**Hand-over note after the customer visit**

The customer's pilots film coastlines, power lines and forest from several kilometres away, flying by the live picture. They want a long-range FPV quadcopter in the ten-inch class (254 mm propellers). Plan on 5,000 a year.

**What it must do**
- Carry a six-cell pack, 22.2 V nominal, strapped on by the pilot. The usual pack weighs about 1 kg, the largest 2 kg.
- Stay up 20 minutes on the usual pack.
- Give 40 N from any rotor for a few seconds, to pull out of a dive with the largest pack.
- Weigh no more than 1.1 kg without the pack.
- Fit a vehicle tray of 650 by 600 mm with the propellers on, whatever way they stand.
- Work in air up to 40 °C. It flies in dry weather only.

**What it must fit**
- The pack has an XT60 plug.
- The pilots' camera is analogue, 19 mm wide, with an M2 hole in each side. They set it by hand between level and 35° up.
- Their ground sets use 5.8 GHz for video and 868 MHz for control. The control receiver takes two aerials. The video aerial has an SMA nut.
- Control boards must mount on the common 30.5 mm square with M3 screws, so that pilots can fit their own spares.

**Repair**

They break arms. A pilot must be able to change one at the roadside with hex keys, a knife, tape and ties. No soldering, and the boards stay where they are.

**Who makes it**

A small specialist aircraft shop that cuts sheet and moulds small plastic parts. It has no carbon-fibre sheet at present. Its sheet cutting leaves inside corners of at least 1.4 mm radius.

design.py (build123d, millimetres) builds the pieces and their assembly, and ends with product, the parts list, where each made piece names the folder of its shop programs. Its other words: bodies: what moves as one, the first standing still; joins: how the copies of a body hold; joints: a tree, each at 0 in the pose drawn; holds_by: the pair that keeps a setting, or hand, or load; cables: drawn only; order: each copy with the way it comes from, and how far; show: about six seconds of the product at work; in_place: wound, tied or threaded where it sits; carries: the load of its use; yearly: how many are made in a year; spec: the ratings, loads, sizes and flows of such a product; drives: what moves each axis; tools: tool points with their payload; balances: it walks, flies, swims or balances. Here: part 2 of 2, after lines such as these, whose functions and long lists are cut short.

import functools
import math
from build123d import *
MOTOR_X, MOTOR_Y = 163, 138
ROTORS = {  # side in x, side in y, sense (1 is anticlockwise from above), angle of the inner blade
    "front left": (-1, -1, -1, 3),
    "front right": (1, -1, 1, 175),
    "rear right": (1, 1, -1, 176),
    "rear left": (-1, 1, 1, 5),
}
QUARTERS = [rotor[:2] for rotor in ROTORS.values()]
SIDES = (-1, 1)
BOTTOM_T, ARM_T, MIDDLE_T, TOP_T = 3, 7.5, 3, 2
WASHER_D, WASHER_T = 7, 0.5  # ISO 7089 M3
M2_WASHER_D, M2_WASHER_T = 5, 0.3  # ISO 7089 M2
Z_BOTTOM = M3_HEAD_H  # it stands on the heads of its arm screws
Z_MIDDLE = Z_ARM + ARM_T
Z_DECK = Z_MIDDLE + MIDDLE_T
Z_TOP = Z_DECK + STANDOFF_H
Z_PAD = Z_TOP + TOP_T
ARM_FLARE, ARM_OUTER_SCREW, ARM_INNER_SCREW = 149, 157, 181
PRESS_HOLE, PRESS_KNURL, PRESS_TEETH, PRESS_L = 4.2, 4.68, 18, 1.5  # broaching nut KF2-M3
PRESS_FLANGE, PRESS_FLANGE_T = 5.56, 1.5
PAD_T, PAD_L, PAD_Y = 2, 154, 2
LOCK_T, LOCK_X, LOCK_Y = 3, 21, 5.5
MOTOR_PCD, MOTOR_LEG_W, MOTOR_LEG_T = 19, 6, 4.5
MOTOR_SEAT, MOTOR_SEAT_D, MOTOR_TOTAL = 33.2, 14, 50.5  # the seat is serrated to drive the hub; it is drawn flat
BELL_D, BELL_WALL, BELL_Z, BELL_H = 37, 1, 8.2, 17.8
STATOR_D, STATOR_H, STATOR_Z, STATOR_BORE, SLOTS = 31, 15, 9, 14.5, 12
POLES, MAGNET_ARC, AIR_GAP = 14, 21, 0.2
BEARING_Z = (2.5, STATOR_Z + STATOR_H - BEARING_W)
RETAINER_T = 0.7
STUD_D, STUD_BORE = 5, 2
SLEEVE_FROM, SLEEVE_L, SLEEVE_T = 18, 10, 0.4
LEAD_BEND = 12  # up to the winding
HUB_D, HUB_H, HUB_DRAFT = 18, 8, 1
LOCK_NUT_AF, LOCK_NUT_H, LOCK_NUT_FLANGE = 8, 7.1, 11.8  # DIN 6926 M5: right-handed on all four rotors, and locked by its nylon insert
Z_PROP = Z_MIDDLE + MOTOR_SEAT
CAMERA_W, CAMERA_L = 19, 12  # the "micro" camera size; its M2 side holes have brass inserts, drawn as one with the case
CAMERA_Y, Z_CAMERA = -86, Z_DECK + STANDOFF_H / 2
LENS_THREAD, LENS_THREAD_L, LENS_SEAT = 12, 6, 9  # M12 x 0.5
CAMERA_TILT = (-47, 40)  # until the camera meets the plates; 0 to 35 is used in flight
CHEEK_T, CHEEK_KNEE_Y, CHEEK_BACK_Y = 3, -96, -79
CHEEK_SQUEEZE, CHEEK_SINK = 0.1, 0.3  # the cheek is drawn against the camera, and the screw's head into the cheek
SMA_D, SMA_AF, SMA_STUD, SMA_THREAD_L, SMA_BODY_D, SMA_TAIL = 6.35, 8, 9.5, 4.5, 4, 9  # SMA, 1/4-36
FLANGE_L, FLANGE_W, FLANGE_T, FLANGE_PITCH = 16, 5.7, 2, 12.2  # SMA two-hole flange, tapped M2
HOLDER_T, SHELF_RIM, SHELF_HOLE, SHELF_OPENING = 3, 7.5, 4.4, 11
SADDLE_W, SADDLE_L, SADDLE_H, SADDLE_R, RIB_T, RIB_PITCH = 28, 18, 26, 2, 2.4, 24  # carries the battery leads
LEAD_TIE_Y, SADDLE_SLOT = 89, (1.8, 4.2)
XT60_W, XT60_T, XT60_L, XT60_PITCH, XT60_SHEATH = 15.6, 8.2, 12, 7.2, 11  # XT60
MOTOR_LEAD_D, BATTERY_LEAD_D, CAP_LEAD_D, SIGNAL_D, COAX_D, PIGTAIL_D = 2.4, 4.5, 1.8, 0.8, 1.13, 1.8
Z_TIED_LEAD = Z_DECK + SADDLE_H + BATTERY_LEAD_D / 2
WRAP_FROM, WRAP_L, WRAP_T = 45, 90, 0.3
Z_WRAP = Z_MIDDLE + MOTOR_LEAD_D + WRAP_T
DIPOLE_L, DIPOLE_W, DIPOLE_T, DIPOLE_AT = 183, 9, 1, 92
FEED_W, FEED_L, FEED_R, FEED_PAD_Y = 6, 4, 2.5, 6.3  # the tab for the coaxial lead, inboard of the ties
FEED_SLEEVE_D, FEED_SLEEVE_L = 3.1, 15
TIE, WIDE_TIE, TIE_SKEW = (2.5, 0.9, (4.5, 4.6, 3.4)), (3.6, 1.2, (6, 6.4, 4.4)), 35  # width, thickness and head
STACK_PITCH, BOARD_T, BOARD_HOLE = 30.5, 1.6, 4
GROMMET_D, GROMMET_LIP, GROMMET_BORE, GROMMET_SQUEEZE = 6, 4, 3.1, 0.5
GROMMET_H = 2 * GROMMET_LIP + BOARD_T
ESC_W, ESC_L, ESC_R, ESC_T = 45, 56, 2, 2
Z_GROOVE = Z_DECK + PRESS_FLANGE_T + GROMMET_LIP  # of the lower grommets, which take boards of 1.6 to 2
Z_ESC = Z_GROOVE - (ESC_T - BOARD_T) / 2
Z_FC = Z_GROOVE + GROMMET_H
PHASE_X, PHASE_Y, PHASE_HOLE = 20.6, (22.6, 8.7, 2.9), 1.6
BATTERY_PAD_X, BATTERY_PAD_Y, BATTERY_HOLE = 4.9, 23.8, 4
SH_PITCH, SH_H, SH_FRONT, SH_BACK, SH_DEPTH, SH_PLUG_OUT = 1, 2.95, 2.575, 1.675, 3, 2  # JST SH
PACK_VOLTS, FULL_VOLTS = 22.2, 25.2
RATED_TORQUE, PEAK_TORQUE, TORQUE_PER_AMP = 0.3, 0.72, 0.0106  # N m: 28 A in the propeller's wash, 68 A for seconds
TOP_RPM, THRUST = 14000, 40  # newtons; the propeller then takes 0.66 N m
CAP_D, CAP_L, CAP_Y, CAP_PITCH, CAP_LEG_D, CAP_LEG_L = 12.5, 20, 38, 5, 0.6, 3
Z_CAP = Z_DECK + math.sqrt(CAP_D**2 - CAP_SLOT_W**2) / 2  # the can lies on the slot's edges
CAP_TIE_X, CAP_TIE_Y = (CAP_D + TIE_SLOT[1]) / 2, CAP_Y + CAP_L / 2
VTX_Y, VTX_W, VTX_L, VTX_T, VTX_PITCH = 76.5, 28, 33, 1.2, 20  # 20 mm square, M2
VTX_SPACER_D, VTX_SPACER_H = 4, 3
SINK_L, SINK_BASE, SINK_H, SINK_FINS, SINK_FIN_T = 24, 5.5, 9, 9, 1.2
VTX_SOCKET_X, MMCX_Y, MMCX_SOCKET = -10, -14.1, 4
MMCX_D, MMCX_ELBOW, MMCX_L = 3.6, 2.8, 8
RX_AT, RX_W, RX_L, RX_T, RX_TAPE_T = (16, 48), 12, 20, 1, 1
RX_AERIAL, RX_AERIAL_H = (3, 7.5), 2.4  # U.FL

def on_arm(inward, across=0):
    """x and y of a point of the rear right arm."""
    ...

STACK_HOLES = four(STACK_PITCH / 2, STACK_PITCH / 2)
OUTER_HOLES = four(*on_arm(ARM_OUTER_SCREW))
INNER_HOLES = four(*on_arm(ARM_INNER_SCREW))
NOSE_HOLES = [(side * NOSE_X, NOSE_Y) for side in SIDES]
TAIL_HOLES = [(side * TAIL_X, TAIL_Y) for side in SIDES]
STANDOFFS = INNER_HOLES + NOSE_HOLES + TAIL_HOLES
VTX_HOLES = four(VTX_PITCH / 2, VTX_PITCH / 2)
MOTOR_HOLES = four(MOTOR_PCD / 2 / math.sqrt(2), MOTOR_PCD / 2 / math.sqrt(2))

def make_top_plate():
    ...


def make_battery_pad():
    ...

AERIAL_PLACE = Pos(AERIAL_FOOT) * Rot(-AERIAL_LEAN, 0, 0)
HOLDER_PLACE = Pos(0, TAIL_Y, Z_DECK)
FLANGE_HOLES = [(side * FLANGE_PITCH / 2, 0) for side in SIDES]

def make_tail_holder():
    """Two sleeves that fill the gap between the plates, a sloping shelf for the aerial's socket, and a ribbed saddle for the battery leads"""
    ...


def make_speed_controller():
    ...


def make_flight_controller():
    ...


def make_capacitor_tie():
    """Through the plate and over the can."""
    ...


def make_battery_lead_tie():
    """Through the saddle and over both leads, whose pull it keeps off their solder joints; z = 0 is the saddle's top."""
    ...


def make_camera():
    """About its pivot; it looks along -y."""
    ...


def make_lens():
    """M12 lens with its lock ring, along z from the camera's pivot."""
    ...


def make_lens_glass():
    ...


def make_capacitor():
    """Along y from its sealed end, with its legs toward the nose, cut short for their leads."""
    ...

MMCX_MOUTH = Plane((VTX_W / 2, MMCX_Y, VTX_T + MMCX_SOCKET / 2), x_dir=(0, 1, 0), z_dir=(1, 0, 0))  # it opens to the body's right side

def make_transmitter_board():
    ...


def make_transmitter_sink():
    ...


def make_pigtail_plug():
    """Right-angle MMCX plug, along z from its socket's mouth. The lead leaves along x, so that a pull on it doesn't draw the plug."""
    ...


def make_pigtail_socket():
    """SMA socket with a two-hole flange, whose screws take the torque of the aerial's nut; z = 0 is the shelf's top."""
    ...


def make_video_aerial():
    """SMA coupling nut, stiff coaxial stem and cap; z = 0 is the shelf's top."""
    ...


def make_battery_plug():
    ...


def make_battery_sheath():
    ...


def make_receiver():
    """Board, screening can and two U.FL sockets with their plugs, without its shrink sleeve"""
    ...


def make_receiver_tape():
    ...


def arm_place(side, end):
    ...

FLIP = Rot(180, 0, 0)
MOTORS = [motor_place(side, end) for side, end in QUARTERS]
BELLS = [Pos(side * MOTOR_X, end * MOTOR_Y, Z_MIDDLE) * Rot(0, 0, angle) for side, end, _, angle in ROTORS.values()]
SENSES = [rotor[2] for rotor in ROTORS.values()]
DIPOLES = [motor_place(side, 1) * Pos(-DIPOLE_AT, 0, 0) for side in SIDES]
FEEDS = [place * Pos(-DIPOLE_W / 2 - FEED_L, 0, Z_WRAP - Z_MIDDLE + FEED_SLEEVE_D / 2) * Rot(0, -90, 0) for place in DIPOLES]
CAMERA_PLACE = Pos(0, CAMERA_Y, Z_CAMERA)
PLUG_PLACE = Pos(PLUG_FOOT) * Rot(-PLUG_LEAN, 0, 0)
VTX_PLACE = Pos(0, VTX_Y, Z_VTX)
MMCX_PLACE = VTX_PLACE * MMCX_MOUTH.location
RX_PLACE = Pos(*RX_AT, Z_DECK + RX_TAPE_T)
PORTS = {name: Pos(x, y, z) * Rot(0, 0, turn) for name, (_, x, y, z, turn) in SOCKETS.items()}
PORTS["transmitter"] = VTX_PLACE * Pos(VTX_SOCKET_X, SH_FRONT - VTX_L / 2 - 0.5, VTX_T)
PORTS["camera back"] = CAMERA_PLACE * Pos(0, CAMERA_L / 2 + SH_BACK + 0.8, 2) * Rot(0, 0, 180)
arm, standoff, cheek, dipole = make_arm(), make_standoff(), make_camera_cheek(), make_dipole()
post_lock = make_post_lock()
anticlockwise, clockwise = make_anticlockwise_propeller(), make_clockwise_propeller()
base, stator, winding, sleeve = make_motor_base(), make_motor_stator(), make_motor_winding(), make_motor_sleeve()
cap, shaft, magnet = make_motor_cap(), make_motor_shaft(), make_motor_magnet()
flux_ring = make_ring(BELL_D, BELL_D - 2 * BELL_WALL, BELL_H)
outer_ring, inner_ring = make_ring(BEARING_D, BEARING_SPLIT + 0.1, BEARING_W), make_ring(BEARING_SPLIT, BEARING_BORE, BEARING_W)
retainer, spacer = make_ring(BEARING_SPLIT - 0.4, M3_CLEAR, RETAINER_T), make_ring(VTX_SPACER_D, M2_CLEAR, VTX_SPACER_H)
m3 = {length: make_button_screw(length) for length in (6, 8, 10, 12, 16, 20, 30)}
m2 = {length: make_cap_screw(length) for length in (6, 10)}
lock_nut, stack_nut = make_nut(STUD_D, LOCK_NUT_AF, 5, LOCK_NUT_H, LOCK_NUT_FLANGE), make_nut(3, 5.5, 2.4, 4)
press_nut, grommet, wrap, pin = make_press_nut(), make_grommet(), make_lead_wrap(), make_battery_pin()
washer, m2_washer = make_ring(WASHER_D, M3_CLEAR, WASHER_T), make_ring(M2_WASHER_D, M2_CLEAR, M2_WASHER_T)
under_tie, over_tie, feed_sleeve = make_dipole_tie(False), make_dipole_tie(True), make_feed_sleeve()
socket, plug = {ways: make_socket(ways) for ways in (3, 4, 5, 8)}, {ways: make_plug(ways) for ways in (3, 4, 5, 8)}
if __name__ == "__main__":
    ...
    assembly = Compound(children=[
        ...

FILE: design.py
        Pos(0, 0, Z_TOP) * make_top_plate(),  # Top plate-1
        Pos(0, 0, Z_PAD) * make_battery_pad(),  # Battery pad-1
        *[Rot(0, 0, turn) * Pos(0, on_arm(ARM_INNER_SCREW)[1], Z_TOP - LOCK_T) * post_lock for turn in (0, 180)],  # Post lock
        *[arm_place(side, end) * arm for side, end in QUARTERS],  # Arm
        *[Pos(x, y, Z_DECK) * standoff for x, y in STANDOFFS],  # Standoff
        *[Pos(x, y, Z_DECK) * press_nut for x, y in OUTER_HOLES + STACK_HOLES],  # Press nut
        *[Pos(x, y, Z_BOTTOM) * FLIP * m3[16] for x, y in OUTER_HOLES],  # Outer arm screw
        *[Pos(x, y, Z_BOTTOM) * FLIP * m3[20] for x, y in INNER_HOLES],  # Inner arm screw
        *[Pos(x, y, Z_MIDDLE) * FLIP * m3[10] for x, y in NOSE_HOLES + TAIL_HOLES],  # Standoff screw
        *[Pos(x, y, Z_PAD) * m3[8] for x, y in STANDOFFS],  # Top screw
        *[place * base for place in MOTORS],  # Motor base
        *[place * stator for place in MOTORS],  # Motor stator
        *[place * winding for place in MOTORS],  # Motor winding
        *[place * sleeve for place in MOTORS],  # Motor lead sleeve
        *[place * Pos(0, 0, z) * outer_ring for place in MOTORS for z in BEARING_Z],  # Motor bearing outer ring
        *[place * Pos(0, 0, z) * inner_ring for place in BELLS for z in BEARING_Z],  # Motor bearing inner ring
        *[place * shaft for place in BELLS],  # Motor shaft
        *[place * cap for place in BELLS],  # Motor bell cap
        *[place * Pos(0, 0, BELL_Z) * flux_ring for place in BELLS],  # Motor flux ring
        *[place * Rot(0, 0, 360 * pole / POLES) * Pos(0, 0, STATOR_Z) * magnet for place in BELLS for pole in range(POLES)],  # Motor magnet
        *[place * Pos(0, 0, BEARING_Z[0] - RETAINER_T) * retainer for place in BELLS],  # Motor washer
        *[place * Pos(0, 0, BEARING_Z[0] - RETAINER_T) * FLIP * m3[6] for place in BELLS],  # Motor shaft screw
        *[place * Pos(x, y, -ARM_T - WASHER_T) * washer for place in MOTORS for x, y in MOTOR_HOLES],  # Motor screw washer
        *[place * Pos(x, y, -ARM_T - WASHER_T) * FLIP * m3[12] for place in MOTORS for x, y in MOTOR_HOLES],  # Motor screw
        *[place * Pos(0, 0, MOTOR_SEAT) * clockwise for place, sense in zip(BELLS, SENSES) if sense < 0],  # Clockwise propeller
        *[place * Pos(0, 0, MOTOR_SEAT) * anticlockwise for place, sense in zip(BELLS, SENSES) if sense > 0],  # Anticlockwise propeller
        *[place * Pos(0, 0, MOTOR_SEAT + HUB_H) * lock_nut for place in BELLS],  # Propeller nut
        *[place * Pos(-WRAP_FROM, 0, 0) * wrap for place in MOTORS],  # Lead wrap
        *[place * Pos(0, 0, Z_WRAP - Z_MIDDLE) * Rot(0, 0, 90) * dipole for place in DIPOLES],  # Dipole
        *[place * feed_sleeve for place in FEEDS],  # Dipole lead sleeve
        *[place * Rot(0, 0, -side * (90 + TIE_SKEW)) * under_tie for place, side in zip(DIPOLES, SIDES)],  # Lower dipole tie
        *[place * Rot(0, 0, side * (90 + TIE_SKEW)) * over_tie for place, side in zip(DIPOLES, SIDES)],  # Upper dipole tie
        *[Pos(x, y, Z_MIDDLE) * FLIP * m3[30] for x, y in STACK_HOLES],  # Stack screw
        *[Pos(x, y, z) * grommet for z in (Z_GROOVE, Z_FC) for x, y in STACK_HOLES],  # Grommet
        *[Pos(x, y, Z_FC + BOARD_T + GROMMET_LIP - GROMMET_SQUEEZE) * stack_nut for x, y in STACK_HOLES],  # Stack nut
        Pos(0, 0, Z_ESC) * make_speed_controller(),  # Speed controller-1
        Pos(0, 0, Z_FC) * make_flight_controller(),  # Flight controller-1
        *[PORTS[name] * socket[8] for name in ("controller", "harness")],  # Harness socket
        *[PORTS[name] * plug[8] for name in ("controller", "harness")],  # Harness plug
        PORTS["video"] * socket[4],  # Serial socket-1
        *[PORTS[name] * plug[4] for name in ("video", "transmitter")],  # Serial plug
        PORTS["radio"] * socket[5],  # Radio socket-1
        PORTS["radio"] * plug[5],  # Radio plug-1
        PORTS["camera"] * socket[3],  # Camera lead socket-1
        *[PORTS[name] * plug[3] for name in ("camera", "camera back")],  # Camera lead plug
        Pos(0, CAP_Y, Z_CAP) * make_capacitor(),  # Capacitor-1
        Pos(0, CAP_TIE_Y, Z_DECK) * make_capacitor_tie(),  # Capacitor tie-1
        *[Pos(x, y, Z_CAMERA) * Rot(0, 0 if x > 0 else 180, 0) * cheek for x, y in NOSE_HOLES],  # Camera cheek
        CAMERA_PLACE * make_camera(),  # Camera-1
        CAMERA_PLACE * Rot(90, 0, 0) * make_lens(),  # Camera lens-1
        CAMERA_PLACE * Rot(90, 0, 0) * make_lens_glass(),  # Camera glass-1
        PORTS["camera back"] * socket[3],  # Camera socket-1
        *[CAMERA_PLACE * Rot(0, side * 90, 0) * Pos(0, 0, CAMERA_W / 2 - CHEEK_SQUEEZE + CHEEK_T - CHEEK_SINK) * m2[6] for side in SIDES],  # Camera screw
        VTX_PLACE * make_transmitter_board(),  # Video transmitter-1
        VTX_PLACE * Pos(0, 0, VTX_T) * make_transmitter_sink(),  # Transmitter heat sink-1
        PORTS["transmitter"] * socket[4],  # Transmitter socket-1
        *[VTX_PLACE * Pos(x, y, -VTX_SPACER_H) * spacer for x, y in VTX_HOLES],  # Transmitter spacer
        *[Pos(x, VTX_Y + y, Z_MIDDLE) * FLIP * m2[10] for x, y in VTX_HOLES],  # Transmitter screw
        MMCX_PLACE * make_pigtail_plug(),  # Pigtail plug-1
        HOLDER_PLACE * make_tail_holder(),  # Tail holder-1
        AERIAL_PLACE * make_pigtail_socket(),  # Aerial socket-1
        *[AERIAL_PLACE * Pos(x, y, -HOLDER_T) * FLIP * m2_washer for x, y in FLANGE_HOLES],  # Aerial socket washer
        *[AERIAL_PLACE * Pos(x, y, -HOLDER_T - M2_WASHER_T) * FLIP * m2[6] for x, y in FLANGE_HOLES],  # Aerial socket screw
        AERIAL_PLACE * make_video_aerial(),  # Video aerial-1
        RX_PLACE * Pos(0, 0, -RX_TAPE_T) * make_receiver_tape(),  # Receiver tape-1
        RX_PLACE * make_receiver(),  # Receiver-1
        PLUG_PLACE * make_battery_sheath(),  # Battery plug sheath-1
        PLUG_PLACE * Pos(0, 0, XT60_SHEATH) * make_battery_plug(),  # Battery plug-1
        *[PLUG_PLACE * Pos(side * XT60_PITCH / 2, 0, XT60_SHEATH) * pin for side in SIDES],  # Battery plug pin
        Pos(0, LEAD_TIE_Y, Z_DECK + SADDLE_H) * make_battery_lead_tie(),  # Battery lead tie-1
    ])


# Wiring

def cable(diameter, finish, points, last_body="frame"):
    """A cable through points, heading at each along the arc through it and its two neighbours."""
    points = [Vector(point) for point in points]
    stretches = [b - a for a, b in zip(points, points[1:])]
    ways = [(a / a.dot(a) + b / b.dot(b)).normalized() for a, b in zip(stretches, stretches[1:])]
    mirrored = lambda way, chord: 2 * way.project_to_line(chord) - way
    ways = [mirrored(ways[0], stretches[0]), *ways, mirrored(ways[-1], stretches[-1])]
    bodies = ["frame"] * (len(points) - 2) + [last_body] * 2
    return {"d": diameter, "finish": finish, "through": [[body, [round(v, 2) for v in point], [round(v, 3) for v in way]] for body, point, way in zip(bodies, points, ways)]}


def at(place, x, y, z):
    return tuple((place * Pos(x, y, z)).position)


def tail(port, across):
    """Where a wire leaves its plug, and a point straight out from there."""
    return [at(PORTS[port], across, -SH_FRONT - SH_PLUG_OUT - out, SH_H / 2) for out in (0, 1.5)]


def spread(ways):
    return [(way - (ways - 1) / 2) * SH_PITCH for way in range(ways)]


def motor_lead(side, end, phase):
    """From the winding along the arm, over the plate's ear and round the standoff to the phase's pad."""
    across, radius = (phase - 1) * MOTOR_LEAD_D, MOTOR_LEAD_D / 2
    lying, pad = Z_MIDDLE + radius, Z_ESC + ESC_T + radius
    sleeved, level = lying + SLEEVE_T, pad + phase * MOTOR_LEAD_D
    points = [(*on_arm(SLEEVE_FROM - LEAD_BEND * math.sin(turn), across), sleeved + LEAD_BEND * (1 - math.cos(turn))) for turn in map(math.radians, (45, 22))]
    points += [(*on_arm(SLEEVE_FROM + along, across), sleeved) for along in (0, 1, SLEEVE_L)]
    points += [(*on_arm(inward, across), lying) for inward in (WRAP_FROM - 6, WRAP_FROM, WRAP_FROM + WRAP_L - 3, WRAP_FROM + WRAP_L)]
    if end > 0:
        points += [(*on_arm(149, across - 1.5), Z_DECK + 1.8), (*on_arm(159, across - 2.5), Z_DECK + 3.7 + 1.5 * phase)]
    else:
        points += [(*on_arm(148, across + 4), Z_DECK + 1.4), (*on_arm(158, across + 7), Z_DECK + 1.6 + 0.8 * phase), (PHASE_X + 3 - 1.3 * phase, 42 + 1.2 * phase, level - 3.5 - 0.7 * phase)]
    points += [(PHASE_X + 0.6, 28, level)]
    if phase:
        points += [(PHASE_X + 0.6, PHASE_Y[phase] + 11, level)]
    points += [(PHASE_X, PHASE_Y[phase], pad)]
    return cable(MOTOR_LEAD_D, "black rubber", [(side * x, end * y, z) for x, y, z in points])


def battery_lead(side):
    """From its pad over the capacitor and the transmitter, touching neither, to the tie on the saddle and up through the fork."""
    pad, x, tied = Z_ESC + ESC_T + BATTERY_LEAD_D / 2, side * XT60_PITCH / 2, side * BATTERY_LEAD_D / 2
    return cable(BATTERY_LEAD_D, POLE_COLOURS[side], [
        (side * BATTERY_PAD_X, BATTERY_PAD_Y, pad), (side * BATTERY_PAD_X, 30, pad + 1.6), (side * 4.6, CAP_Y, 31), (side * 4.4, 52, 39.5), (side * 3.8, 68, Z_TIED_LEAD + 0.6),
        *[(tied, LEAD_TIE_Y + along, Z_TIED_LEAD) for along in (-5, 0, 1)], (side * 2.8, 99.5, Z_TIED_LEAD + 2.2),
        at(PLUG_PLACE, x, 0, -3), at(PLUG_PLACE, x, 0, 1), at(PLUG_PLACE, x, 0, XT60_SHEATH - 4)])


def capacitor_lead(side):
    """Soft silicone wire from a leg to the underside of a battery pad; its bow lets the board float on its grommets."""
    leg, pad = side * CAP_PITCH / 2, Z_ESC - CAP_LEAD_D / 2
    return cable(CAP_LEAD_D, POLE_COLOURS[side], [
        (leg, CAP_Y - CAP_LEG_L / 2, Z_CAP), (side * 3.3, 33.5, pad - 0.6), (side * 4.6, 30, pad - 1.6), (side * 5.1, 26.8, pad - 1.1), (side * BATTERY_PAD_X, BATTERY_PAD_Y, pad)])


def pigtail():
    """Back along the transmitter's side, and in a free S under the saddle to the aerial's socket."""
    z = at(MMCX_PLACE, 0, 0, 0)[2]
    return cable(PIGTAIL_D, "#8a6a48 plastic", [
        *[at(MMCX_PLACE, MMCX_L + out, 0, MMCX_ELBOW) for out in (0, 1.5)], (18.8, 80, z), (19, 87, z), (14.5, 93.3, z), (7.5, 96, z - 0.6), (1.8, 100.5, z - 0.4),
        *[at(AERIAL_PLACE, 0, 0, -SMA_TAIL - out) for out in (1.5, 0)]])


def harness_wire(across, finish):
    start, finish_line = tail("controller", across), tail("harness", across)
    loop_y, middle = start[1][1] - GROMMET_H / 2, (start[0][2] + finish_line[0][2]) / 2
    return cable(SIGNAL_D, finish, [*start, (across, loop_y, middle), (across, start[1][1], finish_line[0][2]), *finish_line[::-1]])


def camera_wire(across, finish):
    """It bows out of the body's left side, which leaves slack for the tilt."""
    z = Z_FC + BOARD_T + SH_H / 2
    return cable(SIGNAL_D, finish, [
        *tail("camera", across), (-27.3, -8, z + 1.3 * across), (-28.6, -19, z + across), (-24, -38, z + across), (-11, -54, z + 3 + across),
        (-across, -66, z + 3), *tail("camera back", across)[::-1]], "camera")


def video_wire(across, finish):
    """The two sockets face each other, so the lead makes half a twist to join way 1 to way 1."""
    return cable(SIGNAL_D, finish, [
        *tail("video", across), (-8.8 - across, 33, 35 + across / 2), (-12, 42 + 0.7 * across, 32 + across), (VTX_SOCKET_X - 1.5 + across, 50, 24 + across / 2),
        *tail("transmitter", across)[::-1]])


def radio_wire(across, finish):
    x, pad = RX_AT[0] - SH_PITCH - 2 * across, Z_DECK + RX_TAPE_T + RX_T
    return cable(SIGNAL_D, finish, [
        *tail("radio", across), (8 - across, 33, 35), (x - 2, 43, 32), (x, 46.5, 26), (x, 43, pad + 4.5), (x, RX_AT[1] - RX_L / 2 + 1.5, pad + SIGNAL_D / 2)])


def dipole_lead(side):
    """From the dipole's feed tab through its sleeve and along the top of the wrap to the receiver; the left one passes under the transmitter."""
    radius, port = COAX_D / 2, at(RX_PLACE, side * RX_AERIAL[0], RX_AERIAL[1], RX_T + RX_AERIAL_H - 0.7)
    tab, sleeved = DIPOLE_AT + DIPOLE_W / 2 + FEED_L, Z_WRAP + FEED_SLEEVE_D / 2
    arm = [(DIPOLE_AT + FEED_PAD_Y, 0, sleeved), *[(tab + along, 0, sleeved) for along in (0, FEED_SLEEVE_L - 1, FEED_SLEEVE_L)],
           (tab + FEED_SLEEVE_L + 10, 0.8, Z_WRAP + radius + 0.3), (WRAP_FROM + WRAP_L, 2.5, Z_WRAP + radius + 0.3), (149, 3.5, Z_DECK + 2.5)]
    points = [(side * on_arm(inward, across)[0], on_arm(inward, across)[1], z) for inward, across, z in arm] + [(side * 31, 52.5, Z_DECK + 3)]
    if side > 0:
        return cable(COAX_D, "black rubber", points + [(port[0] + out, *port[1:]) for out in (4, 1.2)])
    under = [(-20, 55.5, Z_DECK + 1.5), (-7, 61, Z_DECK + 1), (3, 61, Z_DECK + 1), (7.6, 58.3, Z_DECK + 2.6)]
    return cable(COAX_D, "black rubber", points + under + [(port[0] - 1.1, port[1] + 0.5, port[2])])


POLE_COLOURS = {-1: "black rubber", 1: "#8c2a24 rubber"}
WIRE_COLOURS = {"ground": "black rubber", "supply": "red rubber", "battery": "orange rubber", "signal": "white rubber", "control": "green rubber", "video": "yellow rubber", "pale": "#d8d8d8 rubber"}


def wires(route, *kinds):
    return [route(across, WIRE_COLOURS[kind]) for across, kind in zip(spread(len(kinds)), kinds) if kind]


def copies(piece, first, last=None):
    return [f"{piece}-{number}" for number in range(first, (last or first) + 1)]


def share(motor, **counts):
    """That motor's copies of each of its parts."""
    return [name for part, count in counts.items() for name in copies("Motor " + part.replace("_", " "), motor * count + 1, (motor + 1) * count)]


def thread(male, diameter, pitch, start, end):
    return {"male": male, "d": diameter, "pitch": pitch, "from": list(start), "to": list(end)}


def made(folder, material, finish, **more):
    return {"folder": folder, "material": material, "finish": finish, **more}


def bought(name, material, finish, grams, **more):
    return {"bought": name, "material": material, "finish": finish, "grams": grams, **more}


def screw(name):
    return {"bought": name, "finish": "blackened steel"}


def put(names, way, travel):
    return {"put": names, "from": list(way), "travel": travel}


MOTOR = "brushless outrunner motor 3115, 900 KV, 12 slots 14 poles, 25.2 V 68 A peak, shaft 5"
CAMERA = "analogue FPV camera 19 mm, 5 V 0.6 W, M12 lens"
TRANSMITTER = "5.8 GHz video transmitter, 7 to 28 V 12 W, with heat sink"
XT60 = "XT60H battery plug with sheath, 60 A, 180 A peak"
CARBON = ("carbon fibre epoxy", "#3a3a3c plastic")
PROPELLERS = ["Clockwise propeller-1", "Anticlockwise propeller-1", "Clockwise propeller-2", "Anticlockwise propeller-2"]
STATORS = [share(motor, base=1, stator=1, winding=1, lead_sleeve=1, bearing_outer_ring=2) for motor in range(4)]
BELL_PARTS = [share(motor, shaft=1, bell_cap=1, flux_ring=1, magnet=POLES, bearing_inner_ring=2, washer=1, shaft_screw=1) for motor in range(4)]
CAMERA_PARTS = ["Camera-1", "Camera lens-1", "Camera glass-1", "Camera socket-1"]
ABOVE, BELOW = (0, 0, 1), (0, 0, -1)
THREAD_LOCKED = [
    *zip(copies("Outer arm screw", 1, 4) + copies("Stack screw", 1, 4), copies("Press nut", 1, 8)),
    *zip(copies("Inner arm screw", 1, 4) + copies("Standoff screw", 1, 4), copies("Standoff", 1, 8)),
    *zip(copies("Top screw", 1, 8), copies("Standoff", 1, 8)),
    *[(name, f"Motor base-{index // 4 + 1}") for index, name in enumerate(copies("Motor screw", 1, 16))],
    *[(name, "Transmitter heat sink-1") for name in copies("Transmitter screw", 1, 4)],
    *[(name, "Camera-1") for name in copies("Camera screw", 1, 2)],
    *[(name, "Aerial socket-1") for name in copies("Aerial socket screw", 1, 2)],
]
AERIAL_WAY = Plane(AERIAL_PLACE).z_dir
FC_SOCKETS = ["Harness socket-2", "Serial socket-1", "Radio socket-1", "Camera lead socket-1"]
PLUGS = {"Harness plug-1": ("controller", "Harness socket-1"), "Harness plug-2": ("harness", "Harness socket-2"), "Serial plug-1": ("video", "Serial socket-1"),
         "Serial plug-2": ("transmitter", "Transmitter socket-1"), "Radio plug-1": ("radio", "Radio socket-1"),
         "Camera lead plug-1": ("camera", "Camera lead socket-1"), "Camera lead plug-2": ("camera back", "Camera socket-1")}


def plug_in(name):
    return put([name], -Plane(PORTS[PLUGS[name][0]]).y_dir, SH_DEPTH + 0.5)


product = {
    "name": "Ten-inch long-range FPV quadcopter",
    "yearly": 5000,
    "pieces": {
        "Middle plate": made("middle_plate", *CARBON),
        "Bottom plate": made("bottom_plate", *CARBON),
        "Top plate": made("top_plate", *CARBON),
        "Arm": made("arm", *CARBON),
        "Post lock": made("post_lock", *CARBON),
        "Battery pad": made("battery_pad", "rubber EPDM", "#303030 rubber"),
        "Standoff": made("standoff", "aluminium 7075-T6", "black anodised"),
        "Camera cheek": made("camera_cheek", "TPU", "#262626 plastic"),
        "Tail holder": made("tail_holder", "TPU", "#262626 plastic"),
        "Clockwise propeller": made("clockwise_propeller", "PA6-GF30", "#3e3e40 plastic"),
        "Anticlockwise propeller": made("anticlockwise_propeller", "PA6-GF30", "#3e3e40 plastic"),
        "Speed controller": made("speed_controller", "FR4", "black plastic"),
        "Flight controller": made("flight_controller", "FR4", "black plastic"),
        "Dipole": made("dipole", "FR4", "#2c2c2c plastic"),
        "Motor base": bought(MOTOR, "aluminium 7075", "black anodised", 6.3, threads=[thread(False, 3, 0.5, (x, y, 0), (x, y, MOTOR_LEG_T)) for x, y in MOTOR_HOLES]),
        "Motor stator": bought(MOTOR, "silicon steel", "dark grey paint", 36),
        "Motor winding": bought(MOTOR, "copper", "#33221a paint", 20),
        "Motor lead sleeve": bought(MOTOR, "polyolefin", "#303030 plastic", 0.2),
        "Motor bearing outer ring": bought(MOTOR, "bearing steel", "steel", 1.1),
        "Motor bearing inner ring": bought(MOTOR, "bearing steel", "steel", 0.7),
        "Motor shaft": bought(MOTOR, "stainless steel 420", "stainless steel", 7.9, threads=[
            thread(True, STUD_D, 0.8, (0, 0, MOTOR_SEAT + 4), (0, 0, MOTOR_TOTAL)), thread(False, 3, 0.5, (0, 0, BEARING_Z[0]), (0, 0, BEARING_Z[0] + 7))]),
        "Motor bell cap": bought(MOTOR, "aluminium 7075", "black anodised", 4.5),
        "Motor flux ring": bought(MOTOR, "steel", "#383838 paint", 15.8),
        "Motor magnet": bought(MOTOR, "neodymium N52H", "nickel", 1.2),
        "Motor washer": bought(MOTOR, "brass", "brass", 0.2),
        "Motor shaft screw": bought(MOTOR, "steel", "blackened steel", 0.5, threads=[thread(True, 3, 0.5, (0, 0, 0), (0, 0, -6))]),
        "Propeller nut": bought("flanged nylon-insert nut M5, DIN 6926", "steel", "zinc steel", 2.2, threads=[thread(False, STUD_D, 0.8, (0, 0, 0), (0, 0, LOCK_NUT_H))]),
        "Press nut": bought("knurled broaching nut KF2-M3 for laminate", "stainless steel 304", "stainless steel", 0.3, threads=[thread(False, 3, 0.5, (0, 0, -PRESS_L), (0, 0, PRESS_FLANGE_T))]),
        "Outer arm screw": screw("ISO7380 M3x16"),  # with a nylon patch
        "Inner arm screw": screw("ISO7380 M3x20"),  # with a nylon patch
        "Standoff screw": screw("ISO7380 M3x10"),
        "Top screw": screw("ISO7380 M3x8"),
        "Motor screw": screw("ISO7380 M3x12"),  # with a nylon patch
        "Motor screw washer": screw("ISO7089 M3"),
        "Stack screw": screw("ISO7380 M3x30"),
        "Stack nut": screw("ISO10511 M3"),
        "Camera screw": screw("ISO4762 M2x6"),
        "Transmitter screw": screw("ISO4762 M2x10"),
        "Aerial socket screw": screw("ISO4762 M2x6"),
        "Aerial socket washer": screw("ISO7089 M2"),
        "Transmitter spacer": bought("nylon spacer 2.2 x 4 x 3", "PA6", "black plastic", 0.03),
        "Grommet": bought("silicone damping grommet M3 for a 4 mm hole", "silicone", "#d8b020 rubber", 0.2),
        "Lead wrap": bought("cloth harness tape 19 mm, wound", "fabric", "#404040 fabric", 1.2),
        "Lower dipole tie": bought("cable tie 2.5 x 100, nylon, 80 N", "pa66", "black plastic", 0.25, flexible=True),
        "Upper dipole tie": bought("cable tie 2.5 x 100, nylon, 80 N", "pa66", "black plastic", 0.25, flexible=True),
        "Capacitor tie": bought("cable tie 2.5 x 100, nylon, 80 N", "pa66", "black plastic", 0.2, flexible=True),
        "Battery lead tie": bought("cable tie 3.6 x 140, nylon, 180 N", "pa66", "black plastic", 0.4, flexible=True),
        "Dipole lead sleeve": bought("adhesive-lined shrink sleeve, 15 long", "polyolefin", "#303030 plastic", 0.1),
        "Harness socket": bought("JST SH socket SM08B-SRSS-TB", "nylon", "white plastic", 0.2),
        "Harness plug": bought("JST SH plug SHR-08V-S", "nylon", "white plastic", 0.1),
        "Serial socket": bought("JST SH socket SM04B-SRSS-TB", "nylon", "white plastic", 0.1),
        "Serial plug": bought("JST SH plug SHR-04V-S", "nylon", "white plastic", 0.1),
        "Radio socket": bought("JST SH socket SM05B-SRSS-TB", "nylon", "white plastic", 0.1),
        "Radio plug": bought("JST SH plug SHR-05V-S", "nylon", "white plastic", 0.1),
        "Camera lead socket": bought("JST SH socket SM03B-SRSS-TB", "nylon", "white plastic", 0.1),
        "Camera lead plug": bought("JST SH plug SHR-03V-S", "nylon", "white plastic", 0.1),
        "Capacitor": bought("low-ESR electrolytic capacitor 1000 uF 35 V, 12.5 x 20", "aluminium", "black plastic", 4),
        "Camera": bought(CAMERA, "ABS", "black plastic", 5, threads=[
            *[thread(False, 2, 0.4, (side * CAMERA_W / 2, 0, 0), (side * (CAMERA_W / 2 - 4), 0, 0)) for side in SIDES],
            thread(False, LENS_THREAD, 0.5, (0, -LENS_SEAT, 0), (0, LENS_THREAD_L + 1 - LENS_SEAT, 0))]),
        "Camera lens": bought(CAMERA, "aluminium", "#383838 plastic", 3.5, threads=[thread(True, LENS_THREAD, 0.5, (0, 0, LENS_SEAT), (0, 0, LENS_SEAT - LENS_THREAD_L))]),
        "Camera glass": bought(CAMERA, "glass", "#101014 plastic", 0.3),
        "Camera socket": bought(CAMERA, "nylon", "white plastic", 0.1),
        "Video transmitter": bought(TRANSMITTER, "FR4", "green plastic", 5),
        "Transmitter heat sink": bought(TRANSMITTER, "aluminium 6063", "black anodised", 9.4, threads=[thread(False, 2, 0.4, (x, y, 0), (x, y, SINK_BASE - 0.7)) for x, y in VTX_HOLES]),
        "Transmitter socket": bought(TRANSMITTER, "nylon", "white plastic", 0.1),
        "Pigtail plug": bought("right-angle MMCX plug of an RG178 pigtail, 70 mm", "brass", "gold", 0.7),
        "Aerial socket": bought("two-hole flange SMA socket of an RG178 pigtail, 70 mm", "brass", "gold", 3, threads=[
            thread(True, SMA_D, 0.706, (0, 0, FLANGE_T + 1), (0, 0, SMA_STUD)), *[thread(False, 2, 0.4, (x, y, 0), (x, y, FLANGE_T)) for x, y in FLANGE_HOLES]]),
        "Video aerial": bought("5.8 GHz circularly polarised aerial 165 mm, SMA", "coaxial cable, PC", "black plastic", 11, threads=[
            thread(False, SMA_D, 0.706, (0, 0, SMA_STUD - SMA_THREAD_L), (0, 0, SMA_STUD))]),
        "Receiver": bought("868 MHz diversity radio receiver in shrink sleeve, 5 V 0.5 W, two U.FL", "FR4", "#20242c plastic", 1.8),
        "Receiver tape": bought("double-sided foam tape 1 mm", "foam", "grey foam", 0.1),
        "Battery plug": bought(XT60, "nylon", "#c8c8c4 plastic", 1),
        "Battery plug sheath": bought(XT60, "nylon", "#606060 plastic", 0.9),
        "Battery plug pin": bought(XT60, "brass", "gold", 1.1),
    },
    "bodies": {
        "frame": ["Middle plate-1"],
        **{f"{name} rotor": [*BELL_PARTS[motor], PROPELLERS[motor], f"Propeller nut-{motor + 1}"] for motor, name in enumerate(ROTORS)},
        "camera": [*CAMERA_PARTS, "Camera lead plug-2", *copies("Camera screw", 1, 2)],
    },

    "joins": [
        *[[nut, "Middle plate-1", "press"] for nut in copies("Press nut", 1, 8)],
        *[[*pair, "glue"] for pair in THREAD_LOCKED],  # a nylon patch on the arm and motor screws; on the rest thread lock, which a key undoes: low strength on the top screws, medium elsewhere
        ["Battery pad-1", "Top plate-1", "glue"],  # its adhesive back
        *[[name, "Top plate-1", "glue"] for name in copies("Post lock", 1, 2)],
        ["Camera cheek-1", "Standoff-5", "press"], ["Camera cheek-2", "Standoff-6", "press"],
        ["Tail holder-1", "Standoff-7", "press"], ["Tail holder-1", "Standoff-8", "press"],
        *[[f"Lead wrap-{number}", f"Arm-{number}", "glue"] for number in range(1, 5)],
        *[[f"{tie} dipole tie-{number}", held, "tie"] for tie in ("Lower", "Upper") for number, wrap_number in ((1, 4), (2, 3)) for held in (f"Dipole-{number}", f"Lead wrap-{wrap_number}")],
        ["Capacitor tie-1", "Capacitor-1", "tie"], ["Capacitor tie-1", "Middle plate-1", "tie"], ["Battery lead tie-1", "Tail holder-1", "tie"],
        ["Harness socket-1", "Speed controller-1", "solder"],
        *[[name, "Flight controller-1", "solder"] for name in FC_SOCKETS],
        *[[name, mate, "press"] for name, (_, mate) in PLUGS.items()],  # friction-locked plugs, which a finger pulls
        ["Camera glass-1", "Camera lens-1", "glue"], ["Camera socket-1", "Camera-1", "solder"],
        ["Pigtail plug-1", "Video transmitter-1", "press"],  # an MMCX plug is held by a snap ring
        ["Receiver tape-1", "Middle plate-1", "glue"], ["Receiver-1", "Receiver tape-1", "glue"],
    ],
    "joints": [
        *[{"name": name, "type": "hinge", "on": "frame", "moves": f"{name} rotor", "at": [side * MOTOR_X, end * MOTOR_Y, Z_PROP], "axis": [0, 0, 1]} for name, (side, end, _, _) in ROTORS.items()],
        # Turned by hand against the friction of both cheeks; its thread-locked screws turn with it
        {"name": "camera tilt", "type": "hinge", "on": "frame", "moves": "camera", "at": [0, CAMERA_Y, Z_CAMERA], "axis": [-1, 0, 0], "range": list(CAMERA_TILT), "holds_by": ["Camera cheek-2", "Camera-1"]},
    ],
    "drives": [{"joint": name, "by": [f"Motor stator-{motor + 1}", f"Motor flux ring-{motor + 1}"], "rated": RATED_TORQUE, "peak": PEAK_TORQUE, "speed": 6 * TOP_RPM, "brake": False} for motor, name in enumerate(ROTORS)],
    "tools": [{"on": "Battery pad-1", "at": [0, PAD_Y, Z_PAD + PAD_T], "payload_kg": 2}],
    "carries": [{"on": ["Battery pad-1"], "newtons": 110}],  # that pack at full thrust
    "balances": True,
    # Rails
    #   VBAT 22.2 V (25.2 full), 60 A lasting and 180 A for seconds: pack > XT60 > 12 AWG leads > speed controller, with two surge suppressors, and the capacitor on 20 AWG leads
    #     the bridges step down: at rated torque a rotor turns 9,400 rpm and takes 345 W, so 28 A in every motor is 55 to 62 A in the pack's leads
    #     68 A is one rotor's burst. The flight controller reads shunts and voltage, holds the sum to 60 A lasting and 180 A for seconds (36 N on all four rotors at once) and warns of an empty pack
    #     no fuse, as is usual on such aircraft
    #   10 V 0.2 A and 3.3 V 0.1 A: regulators on the speed controller, for its gate drivers and processors
    #   VBAT 0.8 A: harness > flight controller > video lead > transmitter
    #   5 V 1 A, for camera and receiver: the flight controller's step-down or USB, each behind a diode; 3.3 V 0.3 A from it, for processor, gyro, barometer and display chip
    # Loads and inputs
    #   four motors: three MOSFET half bridges each, 28 A lasting and 68 A peak, three 18 AWG leads; back-EMF on those leads stands for an encoder; no brakes, no fans
    #   harness, 8 ways: ground, VBAT, four throttle lines, current signal, ground. Transmitter, 4 ways: VBAT, ground, control, video
    #   receiver, 5 ways: 5 V, ground, two serial lines, one empty; and a coaxial lead to each dipole. Camera, 3 ways: 5 V, ground, video
    #   the ways are listed from way 1, and are the same at both plugs of a lead
    #   stop: the radio's disarm switch and the lost-link failsafe end the throttle pulses; unplugging the XT60 isolates everything
    "cables": [
        *[motor_lead(side, end, phase) for side, end in QUARTERS for phase in range(3)],
        *[lead(side) for lead in (battery_lead, capacitor_lead) for side in SIDES],
        *wires(harness_wire, "ground", "supply", "signal", "signal", "signal", "signal", "video", "ground"),
        *wires(camera_wire, "pale", "ground", "pale"),
        *wires(video_wire, "battery", "ground", "control", "video"),
        *wires(radio_wire, "supply", "ground", "signal", "signal", None),
        *[dipole_lead(side) for side in SIDES],
        pigtail(),
    ],
    "order": [
        {"put": ["Bottom plate-1"]},
        put(copies("Inner arm screw", 1, 4), BELOW, 30),
        *[put([name], ABOVE, 25) for name in copies("Arm", 1, 4)],  # each goes over its inner screw, butts on its neighbours, and rests its tip on the bench
        {"group": "deck", "steps": [{"put": ["Middle plate-1"]}, put(copies("Press nut", 1, 8), ABOVE, 10), put(copies("Stack screw", 1, 4), BELOW, 40)]},
        put(["@deck"], ABOVE, 20),
        put(copies("Standoff", 1, 4), ABOVE, 15),
        put(copies("Outer arm screw", 1, 4), BELOW, 25),
        *[step for number in range(1, 5) for step in (put([f"Standoff screw-{number}"], BELOW, 15), put([f"Standoff-{number + 4}"], ABOVE, 15))],
        *[put(STATORS[motor] + BELL_PARTS[motor], ABOVE, 60) for motor in range(4)],
        put(copies("Motor screw washer", 1, 16), BELOW, 10),
        put(copies("Motor screw", 1, 16), BELOW, 20),
        {"group": "speed controller", "steps": [
            {"put": ["Speed controller-1"]}, put(["Harness socket-1"], ABOVE, 10), put(copies("Grommet", 1, 4), ABOVE, 15)]},
        put(["@speed controller"], ABOVE, 45),
        put(["Capacitor-1"], ABOVE, 45),  # it comes down with the board, on its leads
        {"put": ["Capacitor tie-1"], "in_place": "tied"},
        {"group": "flight controller", "steps": [
            {"put": ["Flight controller-1"]}, put(FC_SOCKETS, ABOVE, 10), put(copies("Grommet", 5, 8), ABOVE, 15)]},
        put(["@flight controller"], ABOVE, 35),
        put(copies("Stack nut", 1, 4), ABOVE, 20),
        put(copies("Transmitter spacer", 1, 4), ABOVE, 40),
        put(["Video transmitter-1", "Transmitter heat sink-1", "Transmitter socket-1"], ABOVE, 40),
        put(copies("Transmitter screw", 1, 4), BELOW, 20),
        put(["Receiver tape-1"], ABOVE, 40),
        put(["Receiver-1"], ABOVE, 40),
        {"group": "tail", "steps": [  # the pigtail's lead slips in through the shelf's slot, and hangs free until the holder is down
            {"put": ["Tail holder-1"]}, put(["Aerial socket-1"], AERIAL_WAY, 15), *[put(copies(f"Aerial socket {part}", 1, 2), -AERIAL_WAY, 30) for part in ("washer", "screw")]]},
        put(["@tail"], ABOVE, 45),
        put(["Pigtail plug-1"], MMCX_MOUTH.z_dir, 5),
        put(["Video aerial-1"], AERIAL_WAY, 20),
        # Battery and motor leads are soldered on before the flight controller goes in; the plug hangs aside on them until here
        put(["Battery plug-1", "Battery plug sheath-1", *copies("Battery plug pin", 1, 2)], Plane(PLUG_PLACE).z_dir, 20),
        {"put": ["Battery lead tie-1"], "in_place": "tied"},
        {"group": "nose", "steps": [
            {"put": CAMERA_PARTS}, plug_in("Camera lead plug-2"),
            *[put([f"{piece}-{number}"], (side, 0, 0), 20) for piece in ("Camera cheek", "Camera screw") for number, side in enumerate(SIDES, 1)]]},
        put(["@nose"], ABOVE, 45),
        *[plug_in(name) for name in PLUGS if name != "Camera lead plug-2"],
        {"put": copies("Lead wrap", 1, 4), "in_place": "wound"},
        put(copies("Dipole", 1, 2), ABOVE, 20),
        put(copies("Dipole lead sleeve", 1, 2), ABOVE, 20),
        {"put": copies("Lower dipole tie", 1, 2), "in_place": "tied"},
        {"put": copies("Upper dipole tie", 1, 2), "in_place": "tied"},
        {"group": "top", "steps": [{"put": ["Top plate-1"]}, put(copies("Post lock", 1, 2), BELOW, 10)]},
        put(["@top"], ABOVE, 20),
        put(copies("Top screw", 1, 8), ABOVE, 15),
        put(["Battery pad-1"], ABOVE, 15),
        put(PROPELLERS, ABOVE, 30),
        put(copies("Propeller nut", 1, 4), ABOVE, 20),
    ],
    "show": [
        {"move": {"camera tilt": 25}, "seconds": 1},
        {"move": {name: 360 * rotor[2] for name, rotor in ROTORS.items()}, "seconds": 1.5},
        {"move": {name: 2330 * rotor[2] for name, rotor in ROTORS.items()}, "seconds": 3, "steady": True},
        {"move": {"camera tilt": 0, **{name: 2690 * rotor[2] for name, rotor in ROTORS.items()}}, "seconds": 1.5},
    ],
    "spec": {
        "grams": 1050,
        "volts": PACK_VOLTS,
        "loads": [{"on": name, "newtons": THRUST, "way": list(ABOVE)} for name in copies("Motor base", 1, 4)],
        "mates": [["Middle plate-1", "holes 30.5"], ["Arm-1", "PCD 19"]],
    },
}
